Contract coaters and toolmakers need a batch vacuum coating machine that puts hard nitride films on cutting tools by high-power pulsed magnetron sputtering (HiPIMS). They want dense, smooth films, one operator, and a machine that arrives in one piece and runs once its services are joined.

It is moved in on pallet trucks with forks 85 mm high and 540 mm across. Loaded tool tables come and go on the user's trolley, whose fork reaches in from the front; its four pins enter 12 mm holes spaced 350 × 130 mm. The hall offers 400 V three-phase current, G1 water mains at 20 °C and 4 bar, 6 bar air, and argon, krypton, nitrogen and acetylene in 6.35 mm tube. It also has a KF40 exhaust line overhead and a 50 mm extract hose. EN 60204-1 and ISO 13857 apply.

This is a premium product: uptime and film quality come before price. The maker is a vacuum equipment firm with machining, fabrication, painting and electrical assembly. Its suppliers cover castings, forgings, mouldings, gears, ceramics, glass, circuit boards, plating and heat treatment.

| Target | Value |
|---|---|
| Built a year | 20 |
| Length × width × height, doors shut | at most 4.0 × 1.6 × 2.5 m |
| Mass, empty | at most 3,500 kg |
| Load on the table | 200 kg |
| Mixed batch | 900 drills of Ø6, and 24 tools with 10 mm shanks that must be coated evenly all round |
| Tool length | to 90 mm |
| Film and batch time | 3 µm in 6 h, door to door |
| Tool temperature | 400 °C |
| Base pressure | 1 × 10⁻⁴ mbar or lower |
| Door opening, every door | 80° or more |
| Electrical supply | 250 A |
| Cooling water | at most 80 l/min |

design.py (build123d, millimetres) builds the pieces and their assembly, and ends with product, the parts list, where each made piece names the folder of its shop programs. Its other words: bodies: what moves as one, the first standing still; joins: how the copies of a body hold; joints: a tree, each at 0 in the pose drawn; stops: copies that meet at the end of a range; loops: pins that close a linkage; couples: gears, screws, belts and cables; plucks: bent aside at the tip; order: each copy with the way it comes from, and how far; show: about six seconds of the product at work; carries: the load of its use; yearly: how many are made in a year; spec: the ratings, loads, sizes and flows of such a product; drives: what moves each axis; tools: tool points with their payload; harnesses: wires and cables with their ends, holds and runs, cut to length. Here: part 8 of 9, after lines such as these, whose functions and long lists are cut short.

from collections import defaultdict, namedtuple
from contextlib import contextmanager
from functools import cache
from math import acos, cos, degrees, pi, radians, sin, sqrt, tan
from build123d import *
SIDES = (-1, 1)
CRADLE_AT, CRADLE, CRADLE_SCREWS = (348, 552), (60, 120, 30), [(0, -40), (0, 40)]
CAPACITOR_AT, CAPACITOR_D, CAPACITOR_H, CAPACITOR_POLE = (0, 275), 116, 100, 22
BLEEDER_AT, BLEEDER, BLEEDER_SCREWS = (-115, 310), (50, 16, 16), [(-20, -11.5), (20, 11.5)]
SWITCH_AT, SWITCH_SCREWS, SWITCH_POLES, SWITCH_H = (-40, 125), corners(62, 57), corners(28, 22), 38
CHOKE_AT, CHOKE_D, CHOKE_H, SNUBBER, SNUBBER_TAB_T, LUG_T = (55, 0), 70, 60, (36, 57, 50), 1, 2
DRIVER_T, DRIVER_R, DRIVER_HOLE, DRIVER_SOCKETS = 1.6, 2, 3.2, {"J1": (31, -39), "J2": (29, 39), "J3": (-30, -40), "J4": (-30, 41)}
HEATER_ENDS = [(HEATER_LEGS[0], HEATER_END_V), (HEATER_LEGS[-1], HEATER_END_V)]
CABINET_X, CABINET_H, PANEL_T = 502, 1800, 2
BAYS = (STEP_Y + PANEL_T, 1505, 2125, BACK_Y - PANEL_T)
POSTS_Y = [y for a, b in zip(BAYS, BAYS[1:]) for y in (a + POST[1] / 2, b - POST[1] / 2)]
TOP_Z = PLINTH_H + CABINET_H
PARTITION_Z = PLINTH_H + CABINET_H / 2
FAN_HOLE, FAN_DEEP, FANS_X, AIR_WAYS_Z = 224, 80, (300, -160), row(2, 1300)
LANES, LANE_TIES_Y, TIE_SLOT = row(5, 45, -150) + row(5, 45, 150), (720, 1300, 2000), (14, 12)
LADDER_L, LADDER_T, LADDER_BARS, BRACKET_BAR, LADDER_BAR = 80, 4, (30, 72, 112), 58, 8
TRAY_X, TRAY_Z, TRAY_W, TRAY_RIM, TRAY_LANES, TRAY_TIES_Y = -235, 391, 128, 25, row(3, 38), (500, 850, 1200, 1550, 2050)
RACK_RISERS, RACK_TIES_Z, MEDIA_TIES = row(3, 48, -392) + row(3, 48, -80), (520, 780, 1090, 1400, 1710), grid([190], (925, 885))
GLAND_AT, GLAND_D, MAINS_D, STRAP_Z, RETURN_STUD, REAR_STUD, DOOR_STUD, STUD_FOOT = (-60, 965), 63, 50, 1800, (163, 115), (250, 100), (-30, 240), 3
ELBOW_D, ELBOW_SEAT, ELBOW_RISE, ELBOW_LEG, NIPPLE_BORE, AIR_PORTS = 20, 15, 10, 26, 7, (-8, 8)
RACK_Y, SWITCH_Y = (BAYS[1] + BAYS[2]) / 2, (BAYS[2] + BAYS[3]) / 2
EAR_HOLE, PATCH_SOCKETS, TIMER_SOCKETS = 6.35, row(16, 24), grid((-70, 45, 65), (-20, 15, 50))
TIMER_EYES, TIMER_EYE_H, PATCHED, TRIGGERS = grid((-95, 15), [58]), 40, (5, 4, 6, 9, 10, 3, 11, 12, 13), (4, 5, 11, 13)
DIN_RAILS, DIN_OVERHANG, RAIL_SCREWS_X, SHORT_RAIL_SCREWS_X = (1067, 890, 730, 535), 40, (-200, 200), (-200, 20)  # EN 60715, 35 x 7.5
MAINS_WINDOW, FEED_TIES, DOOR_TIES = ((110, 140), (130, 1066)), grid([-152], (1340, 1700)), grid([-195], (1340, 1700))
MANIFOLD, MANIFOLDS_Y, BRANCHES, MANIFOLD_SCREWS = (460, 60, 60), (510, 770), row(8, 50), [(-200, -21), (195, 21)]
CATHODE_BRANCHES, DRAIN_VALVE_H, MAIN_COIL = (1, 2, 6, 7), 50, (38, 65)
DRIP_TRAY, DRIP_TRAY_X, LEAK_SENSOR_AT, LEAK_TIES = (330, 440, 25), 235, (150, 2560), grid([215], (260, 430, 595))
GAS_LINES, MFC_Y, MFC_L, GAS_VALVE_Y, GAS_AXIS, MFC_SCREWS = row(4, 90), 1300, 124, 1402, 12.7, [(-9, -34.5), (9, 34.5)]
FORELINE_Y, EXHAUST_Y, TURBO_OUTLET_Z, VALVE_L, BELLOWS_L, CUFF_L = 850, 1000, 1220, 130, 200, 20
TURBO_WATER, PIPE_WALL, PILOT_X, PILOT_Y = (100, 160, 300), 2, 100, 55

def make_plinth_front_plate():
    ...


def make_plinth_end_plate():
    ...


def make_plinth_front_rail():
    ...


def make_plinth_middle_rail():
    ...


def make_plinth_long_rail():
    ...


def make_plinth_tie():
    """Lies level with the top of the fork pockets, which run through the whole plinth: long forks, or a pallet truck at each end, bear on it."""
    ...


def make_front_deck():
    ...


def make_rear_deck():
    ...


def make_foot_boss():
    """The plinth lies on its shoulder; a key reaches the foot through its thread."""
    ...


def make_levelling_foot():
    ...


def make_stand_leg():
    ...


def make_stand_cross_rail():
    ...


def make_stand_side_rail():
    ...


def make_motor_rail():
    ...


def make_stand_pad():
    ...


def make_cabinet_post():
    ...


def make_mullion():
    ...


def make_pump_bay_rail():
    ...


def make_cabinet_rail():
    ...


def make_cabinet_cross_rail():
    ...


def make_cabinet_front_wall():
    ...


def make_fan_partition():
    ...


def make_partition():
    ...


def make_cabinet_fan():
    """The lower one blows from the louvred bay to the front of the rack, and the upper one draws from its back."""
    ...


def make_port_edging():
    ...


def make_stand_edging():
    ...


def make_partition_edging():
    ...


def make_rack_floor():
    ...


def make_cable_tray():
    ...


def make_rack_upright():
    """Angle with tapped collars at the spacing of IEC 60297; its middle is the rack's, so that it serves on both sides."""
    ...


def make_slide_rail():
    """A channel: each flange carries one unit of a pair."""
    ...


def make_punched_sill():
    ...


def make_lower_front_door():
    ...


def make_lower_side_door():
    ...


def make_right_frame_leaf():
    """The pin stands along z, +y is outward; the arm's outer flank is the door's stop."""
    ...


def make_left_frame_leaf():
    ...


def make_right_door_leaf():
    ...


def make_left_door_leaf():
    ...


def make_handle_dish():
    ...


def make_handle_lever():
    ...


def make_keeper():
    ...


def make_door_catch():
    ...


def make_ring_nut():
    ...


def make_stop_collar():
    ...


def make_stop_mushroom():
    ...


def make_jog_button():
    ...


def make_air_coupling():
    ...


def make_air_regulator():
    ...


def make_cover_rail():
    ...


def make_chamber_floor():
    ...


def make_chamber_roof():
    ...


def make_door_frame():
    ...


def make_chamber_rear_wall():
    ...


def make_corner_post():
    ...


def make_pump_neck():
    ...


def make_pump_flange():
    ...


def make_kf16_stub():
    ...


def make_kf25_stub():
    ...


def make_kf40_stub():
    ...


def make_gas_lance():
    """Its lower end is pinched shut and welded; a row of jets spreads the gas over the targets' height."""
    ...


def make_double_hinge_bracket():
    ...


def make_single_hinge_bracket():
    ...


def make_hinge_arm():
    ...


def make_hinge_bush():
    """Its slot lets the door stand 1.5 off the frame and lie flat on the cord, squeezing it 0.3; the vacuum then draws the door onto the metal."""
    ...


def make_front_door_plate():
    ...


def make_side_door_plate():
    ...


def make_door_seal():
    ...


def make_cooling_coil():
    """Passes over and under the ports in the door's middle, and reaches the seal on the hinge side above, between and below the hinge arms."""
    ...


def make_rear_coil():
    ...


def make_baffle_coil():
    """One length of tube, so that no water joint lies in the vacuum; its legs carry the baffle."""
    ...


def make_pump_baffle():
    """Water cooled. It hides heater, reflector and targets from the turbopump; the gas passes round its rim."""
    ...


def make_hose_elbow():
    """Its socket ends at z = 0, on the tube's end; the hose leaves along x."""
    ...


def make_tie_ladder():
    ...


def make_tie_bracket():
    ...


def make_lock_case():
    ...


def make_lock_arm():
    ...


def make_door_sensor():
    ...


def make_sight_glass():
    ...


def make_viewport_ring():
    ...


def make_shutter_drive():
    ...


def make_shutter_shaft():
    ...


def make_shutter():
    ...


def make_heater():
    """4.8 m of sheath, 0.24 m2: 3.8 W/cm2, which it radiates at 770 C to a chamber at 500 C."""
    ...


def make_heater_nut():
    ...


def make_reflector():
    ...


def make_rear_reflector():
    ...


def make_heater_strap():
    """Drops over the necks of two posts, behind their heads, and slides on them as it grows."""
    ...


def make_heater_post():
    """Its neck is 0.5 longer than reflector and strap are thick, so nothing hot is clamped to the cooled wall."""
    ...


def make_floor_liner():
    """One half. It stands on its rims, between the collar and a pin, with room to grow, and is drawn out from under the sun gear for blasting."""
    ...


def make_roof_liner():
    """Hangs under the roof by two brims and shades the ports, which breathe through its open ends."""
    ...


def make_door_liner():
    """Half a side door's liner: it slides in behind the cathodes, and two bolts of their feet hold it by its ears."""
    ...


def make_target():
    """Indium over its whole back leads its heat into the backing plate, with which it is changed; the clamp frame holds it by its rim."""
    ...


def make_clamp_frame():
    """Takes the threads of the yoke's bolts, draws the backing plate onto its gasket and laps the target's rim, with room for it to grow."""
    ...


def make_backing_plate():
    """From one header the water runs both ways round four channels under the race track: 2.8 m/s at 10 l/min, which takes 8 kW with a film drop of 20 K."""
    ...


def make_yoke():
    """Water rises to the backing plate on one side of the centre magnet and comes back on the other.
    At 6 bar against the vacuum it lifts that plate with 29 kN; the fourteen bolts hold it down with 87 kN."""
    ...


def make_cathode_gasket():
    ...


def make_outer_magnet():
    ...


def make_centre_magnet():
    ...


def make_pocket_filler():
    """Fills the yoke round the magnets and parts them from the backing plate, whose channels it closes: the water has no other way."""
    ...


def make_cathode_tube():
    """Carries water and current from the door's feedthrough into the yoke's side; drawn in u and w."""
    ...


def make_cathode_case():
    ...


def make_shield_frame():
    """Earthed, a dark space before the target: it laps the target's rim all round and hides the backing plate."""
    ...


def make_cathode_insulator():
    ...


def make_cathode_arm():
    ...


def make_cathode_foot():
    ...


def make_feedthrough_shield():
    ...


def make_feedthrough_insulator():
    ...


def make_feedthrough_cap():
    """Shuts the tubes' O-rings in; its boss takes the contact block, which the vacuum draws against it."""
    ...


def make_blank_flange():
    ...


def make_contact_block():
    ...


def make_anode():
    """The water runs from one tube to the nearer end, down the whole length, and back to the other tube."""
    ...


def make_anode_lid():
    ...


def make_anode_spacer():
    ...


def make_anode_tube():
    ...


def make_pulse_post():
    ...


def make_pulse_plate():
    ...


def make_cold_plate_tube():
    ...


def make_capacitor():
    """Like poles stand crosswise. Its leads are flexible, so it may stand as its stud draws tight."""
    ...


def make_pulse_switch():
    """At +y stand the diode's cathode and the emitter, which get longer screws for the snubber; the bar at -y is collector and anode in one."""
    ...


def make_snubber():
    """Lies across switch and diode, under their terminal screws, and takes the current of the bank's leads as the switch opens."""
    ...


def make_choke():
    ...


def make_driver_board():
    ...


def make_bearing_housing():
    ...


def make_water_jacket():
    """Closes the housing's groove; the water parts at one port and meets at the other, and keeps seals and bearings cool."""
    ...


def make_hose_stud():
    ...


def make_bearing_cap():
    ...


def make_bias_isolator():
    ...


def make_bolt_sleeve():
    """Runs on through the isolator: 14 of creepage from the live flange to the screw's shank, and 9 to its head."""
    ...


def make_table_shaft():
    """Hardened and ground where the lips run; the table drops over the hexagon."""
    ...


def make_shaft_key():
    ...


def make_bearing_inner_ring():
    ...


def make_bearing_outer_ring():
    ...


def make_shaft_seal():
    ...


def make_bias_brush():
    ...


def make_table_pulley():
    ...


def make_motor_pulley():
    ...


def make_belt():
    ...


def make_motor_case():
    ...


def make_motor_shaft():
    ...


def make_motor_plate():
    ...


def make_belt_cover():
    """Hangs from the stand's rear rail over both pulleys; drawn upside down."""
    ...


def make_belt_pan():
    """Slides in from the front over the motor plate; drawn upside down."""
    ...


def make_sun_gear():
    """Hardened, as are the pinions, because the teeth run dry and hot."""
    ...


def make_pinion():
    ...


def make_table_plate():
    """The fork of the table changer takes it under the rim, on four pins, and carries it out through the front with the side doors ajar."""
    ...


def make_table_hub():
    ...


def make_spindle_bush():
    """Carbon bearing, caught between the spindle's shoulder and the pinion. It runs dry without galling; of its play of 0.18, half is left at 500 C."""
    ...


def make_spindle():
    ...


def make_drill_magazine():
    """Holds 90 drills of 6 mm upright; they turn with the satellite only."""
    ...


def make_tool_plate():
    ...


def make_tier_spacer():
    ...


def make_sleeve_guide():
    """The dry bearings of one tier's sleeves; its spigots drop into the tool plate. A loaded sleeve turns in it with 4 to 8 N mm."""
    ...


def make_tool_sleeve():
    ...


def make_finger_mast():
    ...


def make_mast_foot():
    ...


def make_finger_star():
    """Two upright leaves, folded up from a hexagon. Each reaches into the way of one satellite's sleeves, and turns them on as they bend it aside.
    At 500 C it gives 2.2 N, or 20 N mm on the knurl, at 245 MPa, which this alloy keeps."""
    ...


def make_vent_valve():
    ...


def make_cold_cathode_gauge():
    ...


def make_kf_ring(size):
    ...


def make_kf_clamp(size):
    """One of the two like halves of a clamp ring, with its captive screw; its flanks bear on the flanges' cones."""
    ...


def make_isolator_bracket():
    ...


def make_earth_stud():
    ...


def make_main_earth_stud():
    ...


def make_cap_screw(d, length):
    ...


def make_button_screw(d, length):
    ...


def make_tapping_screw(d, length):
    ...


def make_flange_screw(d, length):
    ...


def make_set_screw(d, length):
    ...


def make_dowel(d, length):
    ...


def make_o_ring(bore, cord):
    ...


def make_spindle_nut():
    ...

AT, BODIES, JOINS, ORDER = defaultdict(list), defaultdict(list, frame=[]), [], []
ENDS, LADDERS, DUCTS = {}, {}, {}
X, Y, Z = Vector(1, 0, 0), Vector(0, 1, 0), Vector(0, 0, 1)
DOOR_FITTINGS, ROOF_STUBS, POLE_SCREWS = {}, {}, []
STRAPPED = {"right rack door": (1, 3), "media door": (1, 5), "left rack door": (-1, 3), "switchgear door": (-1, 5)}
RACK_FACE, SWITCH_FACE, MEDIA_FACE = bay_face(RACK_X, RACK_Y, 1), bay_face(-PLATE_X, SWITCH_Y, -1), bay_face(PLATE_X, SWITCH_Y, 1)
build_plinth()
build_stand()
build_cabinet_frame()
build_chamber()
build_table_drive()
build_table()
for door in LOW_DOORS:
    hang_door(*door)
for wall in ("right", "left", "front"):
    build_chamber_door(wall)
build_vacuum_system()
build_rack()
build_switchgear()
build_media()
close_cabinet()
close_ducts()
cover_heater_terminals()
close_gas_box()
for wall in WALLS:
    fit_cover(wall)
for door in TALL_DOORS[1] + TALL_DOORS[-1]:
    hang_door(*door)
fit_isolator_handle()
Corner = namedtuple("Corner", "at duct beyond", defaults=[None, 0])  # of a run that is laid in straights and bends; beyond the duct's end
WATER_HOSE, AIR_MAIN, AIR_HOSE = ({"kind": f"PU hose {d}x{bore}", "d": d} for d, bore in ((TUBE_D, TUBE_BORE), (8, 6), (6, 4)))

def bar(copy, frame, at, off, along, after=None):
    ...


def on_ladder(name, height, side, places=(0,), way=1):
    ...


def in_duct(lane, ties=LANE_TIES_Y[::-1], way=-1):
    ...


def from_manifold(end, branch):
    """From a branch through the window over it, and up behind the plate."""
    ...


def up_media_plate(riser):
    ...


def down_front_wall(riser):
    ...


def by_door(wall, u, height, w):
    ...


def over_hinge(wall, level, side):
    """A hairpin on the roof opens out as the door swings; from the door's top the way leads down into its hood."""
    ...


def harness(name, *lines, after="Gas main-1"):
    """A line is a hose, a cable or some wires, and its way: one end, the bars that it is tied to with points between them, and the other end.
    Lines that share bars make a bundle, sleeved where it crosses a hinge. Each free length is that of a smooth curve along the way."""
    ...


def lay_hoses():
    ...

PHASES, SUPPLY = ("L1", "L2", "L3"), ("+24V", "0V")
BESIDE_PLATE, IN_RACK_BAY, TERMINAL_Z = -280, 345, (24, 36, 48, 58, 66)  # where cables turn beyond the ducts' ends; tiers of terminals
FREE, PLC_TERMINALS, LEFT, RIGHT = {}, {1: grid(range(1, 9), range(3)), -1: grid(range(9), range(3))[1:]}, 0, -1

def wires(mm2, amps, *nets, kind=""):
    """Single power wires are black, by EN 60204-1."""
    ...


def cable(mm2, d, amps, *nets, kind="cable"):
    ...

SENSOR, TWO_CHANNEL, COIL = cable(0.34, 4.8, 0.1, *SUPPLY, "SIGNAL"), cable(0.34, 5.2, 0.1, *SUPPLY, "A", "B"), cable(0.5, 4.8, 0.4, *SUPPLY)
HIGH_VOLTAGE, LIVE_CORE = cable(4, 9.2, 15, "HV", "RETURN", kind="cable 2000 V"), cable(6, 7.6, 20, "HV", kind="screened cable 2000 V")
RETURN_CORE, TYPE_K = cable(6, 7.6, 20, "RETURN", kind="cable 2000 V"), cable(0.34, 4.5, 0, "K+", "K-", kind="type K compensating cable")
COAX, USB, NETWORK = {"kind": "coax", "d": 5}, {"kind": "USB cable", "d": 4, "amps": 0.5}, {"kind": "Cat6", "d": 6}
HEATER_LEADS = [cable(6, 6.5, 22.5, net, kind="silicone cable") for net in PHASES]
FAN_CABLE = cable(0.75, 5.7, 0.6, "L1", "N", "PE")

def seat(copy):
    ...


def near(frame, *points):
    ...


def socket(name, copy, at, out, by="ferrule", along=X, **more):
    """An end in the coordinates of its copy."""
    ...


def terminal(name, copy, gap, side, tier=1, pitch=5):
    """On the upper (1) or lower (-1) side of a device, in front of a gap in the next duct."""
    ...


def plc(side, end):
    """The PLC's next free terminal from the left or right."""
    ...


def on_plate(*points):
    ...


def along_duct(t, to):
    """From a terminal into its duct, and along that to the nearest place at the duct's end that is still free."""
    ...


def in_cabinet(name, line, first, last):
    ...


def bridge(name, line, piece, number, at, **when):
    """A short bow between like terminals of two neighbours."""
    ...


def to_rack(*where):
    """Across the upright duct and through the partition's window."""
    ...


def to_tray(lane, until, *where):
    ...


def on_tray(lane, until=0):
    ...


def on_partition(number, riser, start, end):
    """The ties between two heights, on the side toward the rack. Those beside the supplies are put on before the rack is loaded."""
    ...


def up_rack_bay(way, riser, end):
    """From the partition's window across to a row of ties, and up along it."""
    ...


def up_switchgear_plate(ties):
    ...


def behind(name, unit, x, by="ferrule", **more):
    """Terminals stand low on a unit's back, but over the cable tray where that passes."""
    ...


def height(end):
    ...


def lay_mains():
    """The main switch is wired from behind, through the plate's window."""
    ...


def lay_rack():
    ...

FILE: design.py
def lay_switchgear():
    strip, relays = "Terminal strip-1", "Coupling relays-1"
    for k, (load, amps) in enumerate((("backing pump", 5), ("turbopump", 4), ("table motor", 0.5))):
        in_cabinet(f"{load} starter", wires(2.5, amps, *PHASES), (f"Small starter-{k + 1}", (1, 3, 4)[k], -1, 1, 10), (strip, k, 1))
    for k, gap in enumerate((1, 3)):
        contactor, controller, pair = f"Contactor-{k + 1}", f"Heater controller-{k + 1}", wires(6, 22.5, *PHASES[k:k + 2])
        in_cabinet(f"heater {k + 1} fuses", pair, (f"Fuse base-{k + 1}", 9 + k, -1, 1 + k), (contactor, 9 + k, -1, 1))
        in_cabinet(f"heater {k + 1} contactor", pair, (contactor, 9 + k, -1, 3), (controller, 4 * k, -1, 2))
        in_cabinet(f"heater {k + 1} controller", pair, (strip, 3 + k, 1), (controller, gap, -1, 2))
        in_cabinet(f"heater {k + 1} demand", wires(0.75, 0.1, "SIGNAL", "0V"), plc(1, LEFT), (controller, 4 * k, -1, 0))
    in_cabinet("control supply", wires(2.5, 1, *PHASES), ("Fuse base-3", 11, -1, 1, 4), ("Control supply-1", 7, -1))
    in_cabinet("phase monitor", wires(2.5, 6, *PHASES), ("Fuse base-3", 11, -1, 2, 4), ("Phase monitor-1", 6, 1, 2))
    in_cabinet("breakers", wires(2.5, 6, "L1"), ("Phase monitor-1", 6, 1, 0), ("Circuit breaker-9", 5, 1, 0))
    in_cabinet("battery breaker", wires(1.5, 4, "L1"), ("Circuit breaker-9", 5, -1), (strip, 8, 1))
    in_cabinet("24 V", wires(4, 15, "+24V"), ("Circuit breaker-1", 0, 1, 0), ("Control supply-1", 6, -1))
    in_cabinet("0 V", wires(4, 15, "0V"), ("Supply terminals-1", 11, 1), ("Control supply-1", 6, -1, 2))
    groups = [*[plc(1, LEFT) for k in range(4)], ("Relay block-1", 3, 1, 3), ("Interlock relays-1", 5, 1, 3), *[("Supply terminals-1", gap, 1, 0) for gap in (10, 11)]]
    for k, load in enumerate(groups, 1):
        in_cabinet(f"24 V group {k}", wires(1.5, 4, "+24V"), (f"Circuit breaker-{k}", 2 * (k - 1) // 3, -1, 1 + k % 2), load)
        if k > 1:
            bridge(f"breaker bridge {k}", wires(4, 15, "+24V"), "Circuit breaker", k, (0, 41, TERMINAL_Z[2 - k % 2 * 2]), after="Phase monitor-1")
    in_cabinet("thermostat", wires(1.5, 0.6, "L1"), ("Circuit breaker-9", 5, -1, 2), ("Thermostat-1", 11, 1, 0))
    in_cabinet("fan feed", wires(1.5, 0.6, "L1"), ("Thermostat-1", 11, -1, 0), (strip, 7, 1))
    in_cabinet("floor earth", wires(6, 0, "PE"), (strip, 1, -1, 0), ("Earth terminals-1", 11, -1, 0))
    in_cabinet("control supply earth", wires(2.5, 0, "PE"), ("Earth terminals-1", 11, -1), ("Control supply-1", 7, -1, 3))
    in_cabinet("PLC supply", wires(1.5, 4, "+24V"), ("Supply terminals-1", 10, 1), plc(1, RIGHT))
    in_cabinet("PLC return", wires(1.5, 4, "0V"), ("Supply terminals-1", 9, 1), plc(-1, RIGHT))
    in_cabinet("safety supply", wires(1.5, 3, *SUPPLY), ("Supply terminals-1", 10, -1), ("Safety relay-1", 8, -1))
    for k, nets in enumerate(("ABCD", "EFG", "HJK")):
        in_cabinet(f"PLC outputs {k + 1}", wires(0.75, 0.1, *nets), plc(-1, LEFT), (relays, k, 1, 0, 3))
    for k in (3, 4):
        in_cabinet(f"safety contactor {k - 2}", wires(0.75, 0.3, *SUPPLY), ("Safety relay-1", 7, -1, k - 2), (f"Contactor-{k}", 7 + k, 1, k - 2))
        in_cabinet(f"relay block {k - 2}", wires(0.75, 0.1, *SUPPLY), ("Safety relay-1", 7, 1, k - 2), (("Relay block-1", "Interlock relays-1")[k - 3], 2 * k - 2, 1, k - 2))
    in_cabinet("safety feedback", wires(0.75, 0.1, *"AB"), ("Relay block-1", 3, 1, 2), plc(-1, LEFT))
    in_cabinet("pump commands", wires(0.75, 0.1, *"AB"), plc(-1, LEFT), ("Relay block-1", 3, 1, 0))
    in_cabinet("table command", wires(0.75, 0.1, *"AB"), plc(-1, LEFT), ("Interlock relays-1", 6, 1, 0))
    in_cabinet("table enable", wires(0.75, 0.1, *SUPPLY), ("Safety relay-1", 7, -1, 4), ("Interlock relays-1", 6, -1, 0))
    in_cabinet("contactor feed", wires(1.5, 3, *SUPPLY), ("Supply terminals-1", 11, -1, 0), ("Contactor-3", 10, 1, 3))
    bridge("contactor bridge", wires(1.5, 3, *SUPPLY), "Contactor", 4, (0, -42, TERMINAL_Z[3]))
    in_cabinet("safe 24 V", wires(1.5, 3, *SUPPLY), ("Contactor-4", 11, 1, 0), (relays, 2, -1, 3))
    coils = [(f"Large starter-{k + 1}", gap) for k, gap in enumerate((3, 5, 6, 8, 9, 11))] + [(f"Small starter-{k + 1}", gap) for k, gap in enumerate((1, 3, 4, 5))]
    own_zone = {"Small starter-1": ("Relay block-1", 3, -1, 3), "Small starter-2": ("Relay block-1", 4, -1, 2), "Small starter-3": ("Interlock relays-1", 5, -1, 3)}
    for k, (device, gap) in enumerate(coils + [("Contactor-1", 9), ("Contactor-2", 10)]):
        source = own_zone.get(device, (relays, k // 3 % 2, 1 if k < 6 else -1, 1 + k % 3))
        if device.startswith("Contactor"):
            in_cabinet(f"limiter of {device}", wires(0.75, 0.3, *SUPPLY), (relays, 2, 1, gap - 8), ("Temperature limiter-1", gap, -1, 3))
            source = ("Temperature limiter-1", gap, -1, 2)
        in_cabinet(f"coil of {device}", wires(0.75, 0.3, *SUPPLY), source, (device, gap, -1, 0))


def lay_pump_bay_and_stand():
    strip, motor, turbo = "Terminal strip-1", "Motor case-1", "Turbo pump-1"
    riser = [tie._replace(along=(0, 0, 1)) for tie in down_front_wall(1)[1::-1]]
    to_fan = lambda k, way: [bar("Fan partition-1", seat("Fan partition-1"), (FANS_X[k], z - PARTITION_Z, PANEL_T), Z, Y * way) for z in RACK_TIES_Z[1:-1][::way]]
    climb = [(-330, 560, 560), riser[0]]
    heater = [socket(f"rear heater {k + 1}", "Heater-1", (*at, 48), -Y, "ring M4", Z) for k, at in enumerate(HEATER_ENDS)]
    harness("pumps and rear heater",
            (cable(2.5, 9.6, 5, *PHASES, "PE"), *to_tray(0, 1550, "to backing pump", strip, 0, -1), (-190, 1290, 440), socket("backing pump", "Backing pump-1", (-50, 185, 270), -X, pitch=4)),
            (cable(2.5, 8.5, 4, "L1", "N", "PE"), *to_tray(0, 1200, "to turbopump", strip, 1, -1), (-275, 960, 520), (-280, 870, 1250), socket("turbopump", turbo, (140, 0, 340), X, "M23 6")),
            (HEATER_LEADS[0], *to_tray(0, 850, "to rear heater 1", strip, 3, -1, 0), *climb, riser[1], (-280, 490, 1745), (0, 470, 1700), (135, 428, 1700), heater[0]),
            (HEATER_LEADS[1], *to_tray(0, 850, "to rear heater 2", strip, 3, -1), *climb, riser[1], (-310, 480, 1730), (-195, 428, 1700), heater[1]),
            (wires(16, 0, "PE"), *to_tray(0, 850, "to chamber earth", strip, 9, -1), *climb, (-300, 480, 1300), (-255, 425, 1420), "chamber earth"))
    harness("table motor and bias",
            (cable(2.5, 9.6, 0.5, *PHASES, "PE"), *to_tray(2, 0, "to table motor", strip, 2, -1), (-190, 300, 410), socket("table motor", motor, (-42, -78, -205), -X, pitch=4)),
            (LIVE_CORE, behind("bias", "Bias supply-1", -100), (-250, 1710, 1350), (-235, 1690, 560), *on_tray(2)[1:], (-215, 200, 440), (-200, -40, 680), (-120, -50, 782),
             socket("brush", "Bias brush-1", (-19, -54, -7), -X)),
            (RETURN_CORE, behind("bias plus", "Bias supply-1", -85), (-250, 1725, 1350), (-235, 1705, 560), *on_tray(2)[1:], (-225, 200, 440), (-210, -40, 680), (-150, -90, 850), "bias return"),
            (FAN_CABLE, *to_tray(2, 1550, "to fans", strip, 7, 1, 0), (-195, 1460, 430), (-175, 1480, 600), *to_fan(1, 1), socket("fans", "Cabinet fan-2", (0, -FAN_HOLE / 2, 30), -Y, "lead")))
    harness("fan link", (FAN_CABLE, socket("upper fan", "Cabinet fan-2", (FAN_HOLE / 2, 0, 30), X, "lead"), (220, 1485, 1630), *to_fan(0, -1),
                         socket("lower fan", "Cabinet fan-1", (0, FAN_HOLE / 2, 30), Y, "lead")))
    harness("bias link", (HIGH_VOLTAGE, behind("link out", "DC supply-6", -150, pitch=8), (-240, RACK_Y - 150, 1370), behind("link in", "Bias supply-1", -150, pitch=8)))
    leg = [(TRAY_X, BAYS[0], TRAY_Z + 9), (-200, 320, 300), *on_ladder("deck", BRACKET_BAR, -1), (-230, -220, 160), *on_ladder("leg", BRACKET_BAR, 1)]
    door = [*leg, (-285, -240, 470), (-290, -270, 670), *on_ladder("low door 1", BRACKET_BAR, 1)]
    rail = [*leg, (-240, -300, 600), (-235, -280, 790), *on_ladder("rail 1", BRACKET_BAR, -1), *on_ladder("rail 2", BRACKET_BAR, -1)]
    guards = [("left", (7, 1, 3), [*leg, (-225, -250, 600), (-260, -200, 795)]), ("front", (7, -1, 3), rail), ("right", (8, -1, 3), rail)]
    harness("stand signals",
            (TWO_CHANNEL, *to_tray(1, 1200, "to turbo control", *plc(-1, RIGHT)), (-240, 920, 520), (-245, 810, 1280), socket("turbo control", turbo, (140, 0, 285), X, "M12 4")),
            (COIL, *to_tray(1, 1200, "to foreline pilot", *plc(-1, RIGHT)), (-215, 1000, 540), (-40, 935, 980), (75, 960, 1125), socket("foreline pilot", "Foreline valve-1", (PILOT_X, PILOT_Y, VALVE_L / 2), Y, "lead")),
            (TWO_CHANNEL, *to_tray(1, 0, "to encoder", *plc(-1, RIGHT)), (-215, 320, 375), socket("encoder", motor, (-62, 0, -320), -X, "M12 4")),
            (SENSOR, *to_tray(1, 0, "to pressure switch", "Interlock relays-1", 6, -1, 3), *door, (-100, -380, 727), (-60, -383, 680), (-55, -388, 600), (-70, -405, 380), socket("pressure switch", "Air regulator-1", (88, 0, -25), X, "lead")),
            (TWO_CHANNEL, *to_tray(1, 0, "to jog button", "Safety relay-1", 8, -1, 4), *door, socket("jog button", "Jog button-1", (0, -7, -30), -Y, pitch=3)),
            (TWO_CHANNEL, *to_tray(1, 0, "to stop button", "Safety relay-1", 8, -1, 2), *door, *on_ladder("low door 2", BRACKET_BAR, 1),
             socket("stop button", "Stop collar-1", (0, -7, -30), -Y, pitch=3)),
            *[(TWO_CHANNEL, *to_tray(1, 0, f"to {side} guard", "Safety relay-1", *where), *way, f"lower {side} door sensor") for side, where, way in guards])


def lay_side_door_cables(wall, first, riser, lane):
    """first: the number of cathodes on the doors before this one."""
    outer, x, lines = -1 if wall == "right" else 1, LANES[lane], []
    trunk = [*in_duct(lane)[1:], *on_ladder(f"{wall} rear", LADDER_BARS[1], outer), *over_hinge(wall, 1, -1)]
    round_plate = [by_door(wall, u, v, w) for u, v, w in ((-135, 260, 490), (-195, 170, 535), (-185, 100, 620))]

    def from_supply(k, pole="output", along=-170):
        end = behind(f"{pole} {k}", f"DC supply-{k}", along, pitch=8)
        return [end, (-270, 1620, height(end) + 30), *on_partition(1, riser, height(end) + 130, TOP_Z), (-300, 1640, 1820), (x / 3 - 160, 1800, 1870), (x, 1700, 1945)]

    def from_switchgear(*where):
        return [*up_rack_bay(to_rack(*where), 4 - riser, TOP_Z), (x / 10 - 45, 2070, 1865), (x / 2 - 20, 1930, 1905), (0.9 * x, 1750, 1950), (x, 1550, 1945), *trunk]

    def from_plc(name):
        return [*from_switchgear(name, *plc(1, RIGHT)), *round_plate]

    for n, name in enumerate(("front", "rear")):
        k = first + n + 1
        board, switch, module = f"Driver board-{k}", f"Pulse switch-{k}", seat(f"Pulse switch-{k}") * Pos(*SWITCH_AT).inverse()
        plug = lambda ref, z: socket(f"driver {k} {ref}", board, (*DRIVER_SOCKETS[ref], z), Z, ref)
        pole = lambda end, u, v, out, z=0: socket(f"bank {k} {end}", f"Capacitor-{k}", (u * CAPACITOR_POLE, v * CAPACITOR_POLE, CAPACITOR_H + z), out, "ring M6", Z)
        bank = pole("in", -1, -1, -X)
        ENDS[bank]["pins"] = dict(zip("12", near(seat(f"Capacitor-{k}"), *[(-CAPACITOR_POLE, -s * CAPACITOR_POLE, CAPACITOR_H) for s in SIDES])))
        patch = socket(f"trigger {k}", "Patch panel-1", (PATCH_SOCKETS[TRIGGERS[k - 1]], 0, -13), -Z, "BNC", after="Patch panel-1")
        y, z = ENDS[patch]["at"][1:]
        lines += [(HIGH_VOLTAGE, *from_supply(k), *trunk, *round_plate, *near(module, (-60, 70, 140), (-120, 200, 110)), bank),
                  (COAX, patch, (200, y, z), (60, y, z + 3), (10, y, 1800), (0.7 * x, 1760, 1900), (x, 1660, 1945), *trunk, *round_plate, *near(module, (70, 100, 135)), plug("J2", 45)),
                  (cable(0.5, 5, 0.2, *SUPPLY, "ARC"), *from_plc(f"to driver {k}"), *near(module, (85, 40, 110)), plug("J1", 18))]
        lead = lambda net: wires(16, 40, net, kind="silicone 2000 V")
        choke, slant, (diode, emitter) = f"Choke-{k}", (Y - X).normalized(), POLE_SCREWS[k - 1]
        harness(f"bank {k} to switch", (lead("HV"), pole("minus", 1, -1, -Y), socket(f"emitter {k}", emitter, (0, 0, 0), Y, "ring M8", Z)))
        harness(f"bank {k} to diode", (lead("RETURN"), pole("freewheel", -1, -1, -Y, LUG_T), socket(f"diode {k}", diode, (0, 0, 0), Y, "ring M8", Z)))
        harness(f"switch {k} to choke", (lead("HV"), socket(f"collector {k}", switch, (*SWITCH_POLES[2], SWITCH_H), -Y, "ring M8", Z),
                                         socket(f"choke {k} in", choke, tuple(slant * CHOKE_D / 2 + Z * SWITCH_H), slant, "lead", Z)))
        harness(f"choke {k} to cathode", (lead("HV"), socket(f"choke {k} out", choke, (CHOKE_D / 2, 0, 25), X, "lead"),
                                          *near(module, (128, -12, 3), (146, -56, -42)), f"{wall} {name} cathode"))
        harness(f"bank {k} return", (lead("RETURN"), pole("plus", 1, 1, X), *near(module, (130, 290, 70), (163, 220, -10), (163, 172, -88)), f"{wall} door stud {n + 1}"))
        for s, net in zip(SIDES, ("HV", "RETURN")):
            tab = socket(f"tab {k} {net}", f"Capacitor-{k}", (0, s * CAPACITOR_POLE, CAPACITOR_H - 4), Z, "spade 6.3")
            harness(f"bleeder {k} {net.lower()}", (wires(0.75, 0.03, net, kind="silicone 2000 V"), socket(f"bleeder {k} {net}", f"Bleeder-{k}", (20 * s, 0, BLEEDER[2]), Z, "lead"),
                                                   *near(module, (-85 + 10 * s, 305, 110), (-30, CAPACITOR_AT[1] + s * CAPACITOR_POLE, 138)), tab))
        for ref, v, nets in (("J3", -30, ("GATE", "E")), ("J4", 30, ("C",))):
            harness(f"driver {k} {ref}", (wires(0.75, 0.2, *nets, kind="silicone"), plug(ref, 18), *near(module, (58, SWITCH_AT[1] + 1.2 * v, 52)),
                                          socket(f"switch {k} {ref}", switch, (60, v, 32), Z, along=Y, pitch=6)))
    lines.append((SENSOR, *from_plc("to door button"), *[by_door(wall, *at) for at in ((-90, 30, 665), (120, 10, 635), (265, -25, 510))], f"{wall} door button"))
    lines.append((TWO_CHANNEL, *from_switchgear("to cover sensor", "Safety relay-1", 7 + riser, 1, 4), by_door(wall, 0, 285, 500), by_door(wall, 140, 320, 450), f"{wall} cover sensor"))
    harness(f"{wall} cover strap", (wires(6, 0, "PE", kind="flex"), f"{wall} door edge", by_door(wall, 135, 512, 462), f"{wall} cover earth"), after="Isolator handle-1")
    lines.append((wires(6, 0, "PE"), *from_switchgear("to door earth", "Terminal strip-1", 5 + riser, 1), f"{wall} door earth"))
    if wall == "right":
        lines.append((LIVE_CORE, *from_supply(5), *trunk, by_door(wall, -20, 180, 490), "anode"))
        lines.append((RETURN_CORE, *from_supply(5, "minus", -155), *trunk, by_door(wall, -45, 220, 462), "anode return"))
    harness(f"{wall} door cables", *lines)


def lay_front_door():
    door, screen, hinge = lambda *points: [by_door("front", *at) for at in points], "Screen case-1", over_hinge("front", 0, 1)
    water = [*up_media_plate(2), (100, 2440, 1940), (-90, 2270, 1950), *in_duct(2), *on_ladder("left rear", LADDER_BARS[1], -1), (-150, 30, 1975), (-100, -150, 1950), *hinge]
    trunk = [*in_duct(7), *on_ladder("right rear", LADDER_BARS[2], 1), (110, 40, 2040), (-40, -30, 2050), (-70, -150, 2010), (0, -185, 1968), *hinge]

    def rise(name, *where):
        way = along_duct(terminal(name, *where), BESIDE_PLATE) if where else [socket(name, "IO station-1", (-168, 0, 60), -X, "RJ45", Y), *on_plate((BESIDE_PLATE, DIN_RAILS[1], 60))]
        z, (x, tied) = way[-1].at[2], DOOR_TIES[0]
        return [*way, *on_plate((BESIDE_PLATE, z, -90), (x, z + 120, -80), (x, tied - 120, -20)), *up_switchgear_plate(DOOR_TIES), (-90, 2630, 1840), (90, 2610, 1890), (LANES[7] - 20, 2520, 1975), *trunk]

    console = on_ladder("console", BRACKET_BAR, 1)
    rear = lambda name, x, by, **more: socket(name, screen, (x, 60, -38), -Z, by, **more)
    heater = [socket(f"front heater {k + 1}", "Heater-2", (*at, 48), -Y, "ring M4", Z) for k, at in enumerate(HEATER_ENDS)]
    harness("front door",
            (WATER_HOSE, *from_manifold("supply", 5), *water, *door((-165, 0, 470), (-90, -330, 470)), "front coil in"),
            (WATER_HOSE, *from_manifold("return", 5), *water, *door((30, 260, 480)), "front coil out"),
            *[(AIR_HOSE, f"shutter valve {end}", (x, -145, 2000), *hinge, *door((-100, 150, 470 + x)), f"shutter {end}") for end, x in zip("AB", AIR_PORTS)],
            (HEATER_LEADS[1], *rise("to front heater 1", "Terminal strip-1", 4, -1, 0), *door((-120, 275, 465)), heater[0]),
            (HEATER_LEADS[2], *rise("to front heater 2", "Terminal strip-1", 4, -1), *door((-20, 265, 500), (120, 270, 465)), heater[1]),
            (wires(6, 0, "PE"), *rise("to front door earth", "Terminal strip-1", 2, -1, 0), "front door earth"),
            (cable(1.5, 6.8, 2, *SUPPLY), *rise("to screen", "Supply terminals-1", 11, -1), *console, *door((125, -180, 470), (85, -265, 480)), rear("screen supply", 60, "ferrule", pitch=5)),
            (NETWORK, *rise("to screen bus"), *console, *door((95, -190, 460), (55, -275, 465)), rear("screen bus", 25, "RJ45")))
    harness("front cover strap", (wires(6, 0, "PE", kind="flex"), "front door edge", *door((55, 490, 490)), "front cover earth"), after="Isolator handle-1")
    harness("socket panel", (USB, socket("sockets", "Socket panel-1", (0, 11.5, -12), Y, "lead"), *door((-10, -330, 480), (-25, -275, 470)), rear("screen USB 1", -20, "USB-A")))
    harness("cradle", (USB, socket("cradle", "Cradle-1", (0, 0, 0), -Z, "lead"), *map(Corner, door((*CRADLE_AT, 414), (175, CRADLE_AT[1], 414), (175, CRADLE_AT[1], 505), (140, 200, 505))),
                       *on_ladder("console", BRACKET_BAR, -1), *door((145, -180, 465), (110, -290, 455), (0, -310, 452)), rear("screen USB 2", -55, "USB-A")))


def lay_signals():
    lines = []
    trunk = [*on_partition(2, 2, 1000, TOP_Z), (-330, 2020, 1850), (LANES[3], 1780, 1940), *in_duct(3)[1:], *on_ladder("left rear", LADDER_BARS[0], -1)]
    on_top = [("Vent valve-1", COIL, (0, -28, 150), -Y, "lead", [(-110, 200, 2010)]), ("Cold cathode gauge-1", SENSOR, (0, -33, 70), -Y, "M12 4", [(-140, 100, 1990), (-85, 45, 2025)]),
              ("Pirani gauge-1", SENSOR, (-21, 0, 60), -X, "M12 4", [(-135, 130, 1990)]), ("Process gauge-1", SENSOR, (0, 31, 80), Y, "M12 4", [(-135, 240, 1995), (-75, 258, 2040), (-5, 268, 2050), (35, 300, 2046)]),
              ("Thermocouple-1", TYPE_K, (-13, 0, 38), -X, "lead", [(-140, 240, 1975)]),
              ("Valve island-1", cable(0.25, 5, 0.3, *"ABCD", "0V"), (-25, 33, 22), -X, "M12 5", [(-140, 33, 1945)]),
              ("Beacon pole-1", COIL, (0, -12.5, 20), -Y, "lead", [(-130, 245, 1940), (60, 262, 1935)])]
    for k, wall in enumerate(("right", "left", "front"), 1):
        way = {"right": [(-110, 130, 1938), (150, 115, 1942)], "left": [(-185, 170, 1942)], "front": [(-150, 0, 1942)]}[wall]
        on_top.append((f"Lock case-{k}", TWO_CHANNEL, (0, 50, 42), Y, "lead", way))
        lines.append((TWO_CHANNEL, *to_rack(f"to {wall} sensor", "Safety relay-1", 8, 1, k), *trunk, *way, f"{wall} door sensor"))
    lines.append((TWO_CHANNEL, *to_rack("to rack sensor", "Safety relay-1", 8, 1, 0), *trunk[:3], (-350, 2030, 1830), (-360, 1860, 1870), "left rack door sensor"))
    for copy, line, at, out, by, way in on_top:
        lines.append((line, *to_rack(f"to {copy}", *plc(1, RIGHT)), *trunk, *way, socket(copy, copy, at, out, by)))
    lines.append((TYPE_K, *to_rack("to limiter", "Temperature limiter-1", 10, 1), *trunk, (-140, 233, 1984), socket("second pair", "Thermocouple-1", (-13, 0, 47), -X, "lead")))
    lines.append((COIL, *to_rack("to sounder", *plc(1, RIGHT)), *trunk[:6], (-60, 1100, 1920), (150, 1130, 1830), (380, 1320, 1800), socket("sounder", "Sounder-1", (0, 0, -38), -Z, pitch=5)))
    harness("roof signals", *lines)
    media = lambda *points: near(MEDIA_FACE, *points, *[(x, 1000, -70) for x in (-60, 30, 120) if x > points[-1][0] + 50])
    ties, lines = [bar("Media plate-1", MEDIA_FACE, (*at, 0), -Z, -Y) for at in MEDIA_TIES], []
    devices = [(SENSOR, socket(f"flow {k}", f"Flow switch-{k}", (0, 21, 73), Z, "lead"), *media((x + 14, 990, 25), (x + 22, 1000, -55))) for k, x in enumerate(BRANCHES, 1)]
    for k, x in enumerate(GAS_LINES, 1):
        devices += [(TWO_CHANNEL, socket(f"gas flow {k}", f"Flow controller-{k}", (0, -39, 90), -Y, "D-sub 9"), *media((x + 17, 1090, 32), (x + 17, 1035, -55))),
                    (COIL, socket(f"gas valve {k}", f"Gas valve-{k}", (16, 0, 60), X, "lead"), *media((x + 40, 1350, 60), (x + 30, 1095, 32), (x + 32, 1035, -55)))]
    down = media((168, 1215, 50), (165, 1095, 36), (172, 1035, -55))
    guards = [(TWO_CHANNEL, socket("gas guards", "Draught switch-1", (-20, 0, 15), -X, "lead"), *down), (COIL, socket("shut-off", "Shutoff valve-1", (0, -16, 60), -Y, "lead"), *down[1:])]
    guards.append((SENSOR, socket("leak", "Leak sensor-1", (0, 0, 18), Z, "lead"), *[bar("Media plate-1", MEDIA_FACE, (*at, 0), -Z, Y) for at in LEAK_TIES], *media((215, 940, -60))))
    guards.append((COIL, socket("water valve", "Main water valve-1", (0, MAIN_COIL[1], MAIN_COIL[0] - 18), -Z, "lead"),
                   *media((205, 560, 95), (192, 655, 25), (190, 715, -35), (205, 940, -70))))
    for device, where in zip(devices + guards, [plc(-1, LEFT) for _ in devices] + [("Safety relay-1", 7, 1, 0), ("Coupling relays-1", 2, 1, 3), *[("Interlock relays-1", 6, 1, tier) for tier in (3, 1)]]):
        way = along_duct(terminal(f"to {device[1]}", *where), BESIDE_PLATE)
        lines.append((*device, *ties, Corner((180, ties[0].at[1], way[-1].at[2])), Corner((-60, *way[-1].at[1:])), *way[::-1]))
    harness("media signals", *lines)
    harness("gas detector", (TWO_CHANNEL, socket("detector", "Gas detector-1", (0, 0, 48), Z, "lead"), *near(MEDIA_FACE, (205, 1298, 95)), socket("detector in", "Draught switch-1", (0, 0, 34), Z, pitch=3)))


def inside_of(end):
    return tuple(Vector(ENDS[end]["at"]) - Vector(ENDS[end]["out"]) * 2)


lay_hoses()
lay_mains()
lay_switchgear()
lay_rack()
lay_pump_bay_and_stand()
lay_side_door_cables("right", 0, 0, 9)
lay_side_door_cables("left", 2, 1, 0)
lay_front_door()
lay_signals()
for door, (s, k) in STRAPPED.items():
    harness(f"{door} strap", (wires(6, 0, "PE", kind="flex"), f"{door} post", (s * 462, POSTS_Y[k] - 45, STRAP_Z - 150), door), after="Isolator handle-1")

if __name__ == "__main__":
    assembly = Compound(children=[
        *[at * make_plinth_end_plate() for at in AT["Plinth end plate"]],  # Plinth end plate
        *[at * make_plinth_long_rail() for at in AT["Plinth long rail"]],  # Plinth long rail
        *[at * make_plinth_tie() for at in AT["Plinth tie"]],  # Plinth tie
        *[at * make_rear_deck() for at in AT["Rear deck"]],  # Rear deck
        *[at * make_foot_boss() for at in AT["Foot boss"]],  # Foot boss
        *[at * make_levelling_foot() for at in AT["Levelling foot"]],  # Levelling foot
        *[at * make_plinth_front_rail() for at in AT["Plinth front rail"]],  # Plinth front rail
        *[at * make_plinth_middle_rail() for at in AT["Plinth middle rail"]],  # Plinth middle rail
        *[at * make_plinth_front_plate() for at in AT["Plinth front plate"]],  # Plinth front plate
        *[at * make_front_deck() for at in AT["Front deck"]],  # Front deck
        *[at * make_tie_bracket() for at in AT["Tie bracket"]],  # Tie bracket
        *[at * make_cabinet_post() for at in AT["Cabinet post"]],  # Cabinet post
        *[at * make_cabinet_cross_rail() for at in AT["Cabinet cross rail"]],  # Cabinet cross rail
        *[at * make_pump_bay_rail() for at in AT["Pump bay rail"]],  # Pump bay rail

        *[at * make_fan_partition() for at in AT["Fan partition"]],  # Fan partition
        *[at * make_cabinet_rail() for at in AT["Cabinet rail"]],  # Cabinet rail
        *[at * make_partition() for at in AT["Partition"]],  # Partition
        *[at * make_rack_floor() for at in AT["Rack floor"]],  # Rack floor
        *[at * make_mullion() for at in AT["Mullion"]],  # Mullion
        *[at * make_right_frame_leaf() for at in AT["Right frame leaf"]],  # Right frame leaf
        *[at * make_door_catch() for at in AT["Door catch"]],  # Door catch
        *[at * make_left_frame_leaf() for at in AT["Left frame leaf"]],  # Left frame leaf
        *[at * make_keeper() for at in AT["Keeper"]],  # Keeper
        *[at * make_punched_sill() for at in AT["Punched sill"]],  # Punched sill
        *[at * make_main_earth_stud() for at in AT["Main earth stud"]],  # Main earth stud
        *[at * make_earth_stud() for at in AT["Earth stud"]],  # Earth stud
        *[at * make_rack_upright() for at in AT["Rack upright"]],  # Rack upright
        *[at * make_slide_rail() for at in AT["Slide rail"]],  # Slide rail
        *[at * make_isolator_bracket() for at in AT["Isolator bracket"]],  # Isolator bracket
        *[at * make_cable_tray() for at in AT["Cable tray"]],  # Cable tray
        *[at * make_cap_screw(8, 10) for at in AT["Cap screw M8x10"]],  # Cap screw M8x10
        *[at * make_cabinet_front_wall() for at in AT["Cabinet front wall"]],  # Cabinet front wall
        *[at * make_button_screw(5, 10) for at in AT["Button screw M5x10"]],  # Button screw M5x10
        *[at * make_tapping_screw(4.8, 13) for at in AT["Tapping screw 4.8x13"]],  # Tapping screw 4.8x13
        *[at * make_tapping_screw(4.8, 32) for at in AT["Tapping screw 4.8x32"]],  # Tapping screw 4.8x32
        *[at * make_tapping_screw(4.2, 13) for at in AT["Tapping screw 4.2x13"]],  # Tapping screw 4.2x13
        *[at * make_port_edging() for at in AT["Port edging"]],  # Port edging
        *[at * make_stand_edging() for at in AT["Stand edging"]],  # Stand edging
        *[at * make_cabinet_fan() for at in AT["Cabinet fan"]],  # Cabinet fan
        *[at * make_partition_edging() for at in AT["Partition edging"]],  # Partition edging
        *[at * make_stand_leg() for at in AT["Stand leg"]],  # Stand leg
        *[at * make_stand_cross_rail() for at in AT["Stand cross rail"]],  # Stand cross rail
        *[at * make_stand_side_rail() for at in AT["Stand side rail"]],  # Stand side rail
        *[at * make_motor_rail() for at in AT["Motor rail"]],  # Motor rail
        *[at * make_stand_pad() for at in AT["Stand pad"]],  # Stand pad
        *[at * make_door_sensor() for at in AT["Door sensor"]],  # Door sensor
        *[at * make_cap_screw(5, 30) for at in AT["Cap screw M5x30"]],  # Cap screw M5x30
        *[at * make_chamber_floor() for at in AT["Chamber floor"]],  # Chamber floor
        *[at * make_door_frame() for at in AT["Door frame"]],  # Door frame
        *[at * make_chamber_rear_wall() for at in AT["Chamber rear wall"]],  # Chamber rear wall
        *[at * make_chamber_roof() for at in AT["Chamber roof"]],  # Chamber roof
        *[at * make_corner_post() for at in AT["Corner post"]],  # Corner post
        *[at * make_kf25_stub() for at in AT["KF25 stub"]],  # KF25 stub
        *[at * make_kf40_stub() for at in AT["KF40 stub"]],  # KF40 stub
        *[at * make_kf16_stub() for at in AT["KF16 stub"]],  # KF16 stub
        *[at * make_gas_lance() for at in AT["Gas lance"]],  # Gas lance
        *[at * make_tie_ladder() for at in AT["Tie ladder"]],  # Tie ladder
        *[at * make_cooling_coil() for at in AT["Cooling coil"]],  # Cooling coil
        *[at * make_rear_coil() for at in AT["Rear coil"]],  # Rear coil
        *[at * make_pump_baffle() for at in AT["Pump baffle"]],  # Pump baffle
        *[at * make_baffle_coil() for at in AT["Baffle coil"]],  # Baffle coil
        *[at * make_pump_neck() for at in AT["Pump neck"]],  # Pump neck
        *[at * make_pump_flange() for at in AT["Pump flange"]],  # Pump flange
        *[at * make_double_hinge_bracket() for at in AT["Double hinge bracket"]],  # Double hinge bracket
        *[at * make_single_hinge_bracket() for at in AT["Single hinge bracket"]],  # Single hinge bracket
        *[at * make_hose_elbow() for at in AT["Hose elbow"]],  # Hose elbow
        *[at * make_heater_post() for at in AT["Heater post"]],  # Heater post
        *[at * make_reflector() for at in AT["Reflector"]],  # Reflector
        *[at * make_rear_reflector() for at in AT["Rear reflector"]],  # Rear reflector
        *[at * make_heater() for at in AT["Heater"]],  # Heater
        *[at * make_heater_nut() for at in AT["Heater nut"]],  # Heater nut
        *[at * make_heater_strap() for at in AT["Heater strap"]],  # Heater strap
        *[at * make_cap_screw(6, 25) for at in AT["Cap screw M6x25"]],  # Cap screw M6x25
        *[at * make_cap_screw(12, 25) for at in AT["Cap screw M12x25"]],  # Cap screw M12x25
        *[at * make_roof_liner() for at in AT["Roof liner"]],  # Roof liner
        *[at * make_button_screw(6, 12) for at in AT["Button screw M6x12"]],  # Button screw M6x12
        *[at * make_floor_liner() for at in AT["Floor liner"]],  # Floor liner
        *[at * make_bearing_housing() for at in AT["Bearing housing"]],  # Bearing housing
        *[at * make_water_jacket() for at in AT["Water jacket"]],  # Water jacket
        *[at * make_shaft_seal() for at in AT["Shaft seal"]],  # Shaft seal
        *[at * make_table_shaft() for at in AT["Table shaft"]],  # Table shaft
        *[at * make_bearing_inner_ring() for at in AT["Bearing inner ring"]],  # Bearing inner ring
        *[at * make_bearing_outer_ring() for at in AT["Bearing outer ring"]],  # Bearing outer ring
        *[at * make_bearing_cap() for at in AT["Bearing cap"]],  # Bearing cap
        *[at * make_cap_screw(6, 20) for at in AT["Cap screw M6x20"]],  # Cap screw M6x20
        *[at * make_bias_brush() for at in AT["Bias brush"]],  # Bias brush
        *[at * make_o_ring(100, 4) for at in AT["O ring 100x4"]],  # O ring 100x4
        *[at * make_bias_isolator() for at in AT["Bias isolator"]],  # Bias isolator
        *[at * make_bolt_sleeve() for at in AT["Bolt sleeve"]],  # Bolt sleeve
        *[at * make_flange_screw(8, 50) for at in AT["Flange screw M8x50"]],  # Flange screw M8x50
        *[at * make_hose_stud() for at in AT["Hose stud"]],  # Hose stud
        *[at * make_belt_cover() for at in AT["Belt cover"]],  # Belt cover
        *[at * make_shaft_key() for at in AT["Shaft key"]],  # Shaft key
        *[at * make_table_pulley() for at in AT["Table pulley"]],  # Table pulley
        *[at * make_set_screw(6, 10) for at in AT["Set screw M6x10"]],  # Set screw M6x10
        *[at * make_motor_case() for at in AT["Motor case"]],  # Motor case
        *[at * make_motor_shaft() for at in AT["Motor shaft"]],  # Motor shaft
        *[at * make_motor_plate() for at in AT["Motor plate"]],  # Motor plate
        *[at * make_cap_screw(8, 20) for at in AT["Cap screw M8x20"]],  # Cap screw M8x20
        *[at * make_motor_pulley() for at in AT["Motor pulley"]],  # Motor pulley
        *[at * make_belt() for at in AT["Belt"]],  # Belt
        *[at * make_belt_pan() for at in AT["Belt pan"]],  # Belt pan
        *[at * make_button_screw(4, 8) for at in AT["Button screw M4x8"]],  # Button screw M4x8
        *[at * make_sun_gear() for at in AT["Sun gear"]],  # Sun gear
        *[at * make_cap_screw(5, 25) for at in AT["Cap screw M5x25"]],  # Cap screw M5x25
        *[at * make_table_hub() for at in AT["Table hub"]],  # Table hub
        *[at * make_table_plate() for at in AT["Table plate"]],  # Table plate
        *[at * make_spindle_bush() for at in AT["Spindle bush"]],  # Spindle bush
        *[at * make_mast_foot() for at in AT["Mast foot"]],  # Mast foot
        *[at * make_finger_mast() for at in AT["Finger mast"]],  # Finger mast
        *[at * make_cap_screw(5, 16) for at in AT["Cap screw M5x16"]],  # Cap screw M5x16
        *[at * make_spindle() for at in AT["Spindle"]],  # Spindle
        *[at * make_pinion() for at in AT["Pinion"]],  # Pinion
        *[at * make_tool_plate() for at in AT["Tool plate"]],  # Tool plate
        *[at * make_tool_sleeve() for at in AT["Tool sleeve"]],  # Tool sleeve
        *[at * make_sleeve_guide() for at in AT["Sleeve guide"]],  # Sleeve guide
        *[at * make_tier_spacer() for at in AT["Tier spacer"]],  # Tier spacer
        *[at * make_spindle_nut() for at in AT["Spindle nut"]],  # Spindle nut
        *[at * make_drill_magazine() for at in AT["Drill magazine"]],  # Drill magazine
        *[at * make_finger_star() for at in AT["Finger star"]],  # Finger star
        *[at * make_lower_front_door() for at in AT["Lower front door"]],  # Lower front door
        *[at * make_left_door_leaf() for at in AT["Left door leaf"]],  # Left door leaf
        *[at * make_stop_collar() for at in AT["Stop collar"]],  # Stop collar
        *[at * make_stop_mushroom() for at in AT["Stop mushroom"]],  # Stop mushroom
        *[at * make_ring_nut() for at in AT["Ring nut"]],  # Ring nut
        *[at * make_jog_button() for at in AT["Jog button"]],  # Jog button
        *[at * make_air_coupling() for at in AT["Air coupling"]],  # Air coupling
        *[at * make_air_regulator() for at in AT["Air regulator"]],  # Air regulator
        *[at * make_handle_dish() for at in AT["Handle dish"]],  # Handle dish
        *[at * make_handle_lever() for at in AT["Handle lever"]],  # Handle lever
        *[at * make_lower_side_door() for at in AT["Lower side door"]],  # Lower side door
        *[at * make_right_door_leaf() for at in AT["Right door leaf"]],  # Right door leaf
        *[at * make_dowel(8, 40) for at in AT["Dowel 8x40"]],  # Dowel 8x40
        *[at * make_side_door_plate() for at in AT["Side door plate"]],  # Side door plate
        *[at * make_feedthrough_shield() for at in AT["Feedthrough shield"]],  # Feedthrough shield
        *[at * make_anode() for at in AT["Anode"]],  # Anode
        *[at * make_anode_lid() for at in AT["Anode lid"]],  # Anode lid
        *[at * make_anode_tube() for at in AT["Anode tube"]],  # Anode tube
        *[at * make_anode_spacer() for at in AT["Anode spacer"]],  # Anode spacer
        *[at * make_o_ring(80, 3) for at in AT["O ring 80x3"]],  # O ring 80x3
        *[at * make_feedthrough_insulator() for at in AT["Feedthrough insulator"]],  # Feedthrough insulator
        *[at * make_o_ring(12, 2.5) for at in AT["O ring 12x2.5"]],  # O ring 12x2.5
        *[at * make_feedthrough_cap() for at in AT["Feedthrough cap"]],  # Feedthrough cap
        *[at * make_flange_screw(6, 35) for at in AT["Flange screw M6x35"]],  # Flange screw M6x35
        *[at * make_contact_block() for at in AT["Contact block"]],  # Contact block
        *[at * make_flange_screw(8, 12) for at in AT["Flange screw M8x12"]],  # Flange screw M8x12
        *[at * make_cathode_foot() for at in AT["Cathode foot"]],  # Cathode foot
        *[at * make_cathode_arm() for at in AT["Cathode arm"]],  # Cathode arm
        *[at * make_cathode_case() for at in AT["Cathode case"]],  # Cathode case
        *[at * make_cathode_insulator() for at in AT["Cathode insulator"]],  # Cathode insulator
        *[at * make_yoke() for at in AT["Yoke"]],  # Yoke
        *[at * make_cathode_tube() for at in AT["Cathode tube"]],  # Cathode tube
        *[at * make_outer_magnet() for at in AT["Outer magnet"]],  # Outer magnet
        *[at * make_centre_magnet() for at in AT["Centre magnet"]],  # Centre magnet
        *[at * make_pocket_filler() for at in AT["Pocket filler"]],  # Pocket filler
        *[at * make_clamp_frame() for at in AT["Clamp frame"]],  # Clamp frame
        *[at * make_cathode_gasket() for at in AT["Cathode gasket"]],  # Cathode gasket
        *[at * make_backing_plate() for at in AT["Backing plate"]],  # Backing plate
        *[at * make_cap_screw(6, 35) for at in AT["Cap screw M6x35"]],  # Cap screw M6x35
        *[at * make_cap_screw(6, 45) for at in AT["Cap screw M6x45"]],  # Cap screw M6x45
        *[at * make_target() for at in AT["Target"]],  # Target
        *[at * make_shield_frame() for at in AT["Shield frame"]],  # Shield frame
        *[at * make_button_screw(4, 5) for at in AT["Button screw M4x5"]],  # Button screw M4x5
        *[at * make_button_screw(3, 5) for at in AT["Button screw M3x5"]],  # Button screw M3x5
        *[at * make_door_liner() for at in AT["Door liner"]],  # Door liner
        *[at * make_pulse_post() for at in AT["Pulse post"]],  # Pulse post
        *[at * make_pulse_plate() for at in AT["Pulse plate"]],  # Pulse plate
        *[at * make_cold_plate_tube() for at in AT["Cold plate tube"]],  # Cold plate tube
        *[at * make_capacitor() for at in AT["Capacitor"]],  # Capacitor
        *[at * make_pulse_switch() for at in AT["Pulse switch"]],  # Pulse switch
        *[at * make_snubber() for at in AT["Snubber"]],  # Snubber
        *[at * make_choke() for at in AT["Choke"]],  # Choke
        *[at * make_cap_screw(6, 16) for at in AT["Cap screw M6x16"]],  # Cap screw M6x16
        *[at * make_driver_board() for at in AT["Driver board"]],  # Driver board
        *[at * make_cap_screw(3, 8) for at in AT["Cap screw M3x8"]],  # Cap screw M3x8
        *[at * make_door_seal() for at in AT["Door seal"]],  # Door seal
        *[at * make_hinge_arm() for at in AT["Hinge arm"]],  # Hinge arm
        *[at * make_hinge_bush() for at in AT["Hinge bush"]],  # Hinge bush
        *[at * make_cap_screw(8, 30) for at in AT["Cap screw M8x30"]],  # Cap screw M8x30
        *[at * make_cover_rail() for at in AT["Cover rail"]],  # Cover rail
        *[at * make_cap_screw(6, 40) for at in AT["Cap screw M6x40"]],  # Cap screw M6x40
        *[at * make_dowel(16, 40) for at in AT["Dowel 16x40"]],  # Dowel 16x40
        *[at * make_lock_case() for at in AT["Lock case"]],  # Lock case
        *[at * make_lock_arm() for at in AT["Lock arm"]],  # Lock arm
        *[at * make_blank_flange() for at in AT["Blank flange"]],  # Blank flange
        *[at * make_front_door_plate() for at in AT["Front door plate"]],  # Front door plate
        *[at * make_sight_glass() for at in AT["Sight glass"]],  # Sight glass
        *[at * make_viewport_ring() for at in AT["Viewport ring"]],  # Viewport ring
        *[at * make_shutter_drive() for at in AT["Shutter drive"]],  # Shutter drive
        *[at * make_shutter_shaft() for at in AT["Shutter shaft"]],  # Shutter shaft
        *[at * make_shutter() for at in AT["Shutter"]],  # Shutter
        *[at * make_cap_screw(4, 10) for at in AT["Cap screw M4x10"]],  # Cap screw M4x10
        *[at * make_kf_ring(25) for at in AT["KF ring 25"]],  # KF ring 25
        *[at * make_vent_valve() for at in AT["Vent valve"]],  # Vent valve
        *[at * make_kf_clamp(25) for at in AT["KF clamp 25"]],  # KF clamp 25
        *[at * make_kf_ring(40) for at in AT["KF ring 40"]],  # KF ring 40
        *[at * make_cold_cathode_gauge() for at in AT["Cold cathode gauge"]],  # Cold cathode gauge
        *[at * make_kf_clamp(40) for at in AT["KF clamp 40"]],  # KF clamp 40
        *[at * make_kf_ring(16) for at in AT["KF ring 16"]],  # KF ring 16
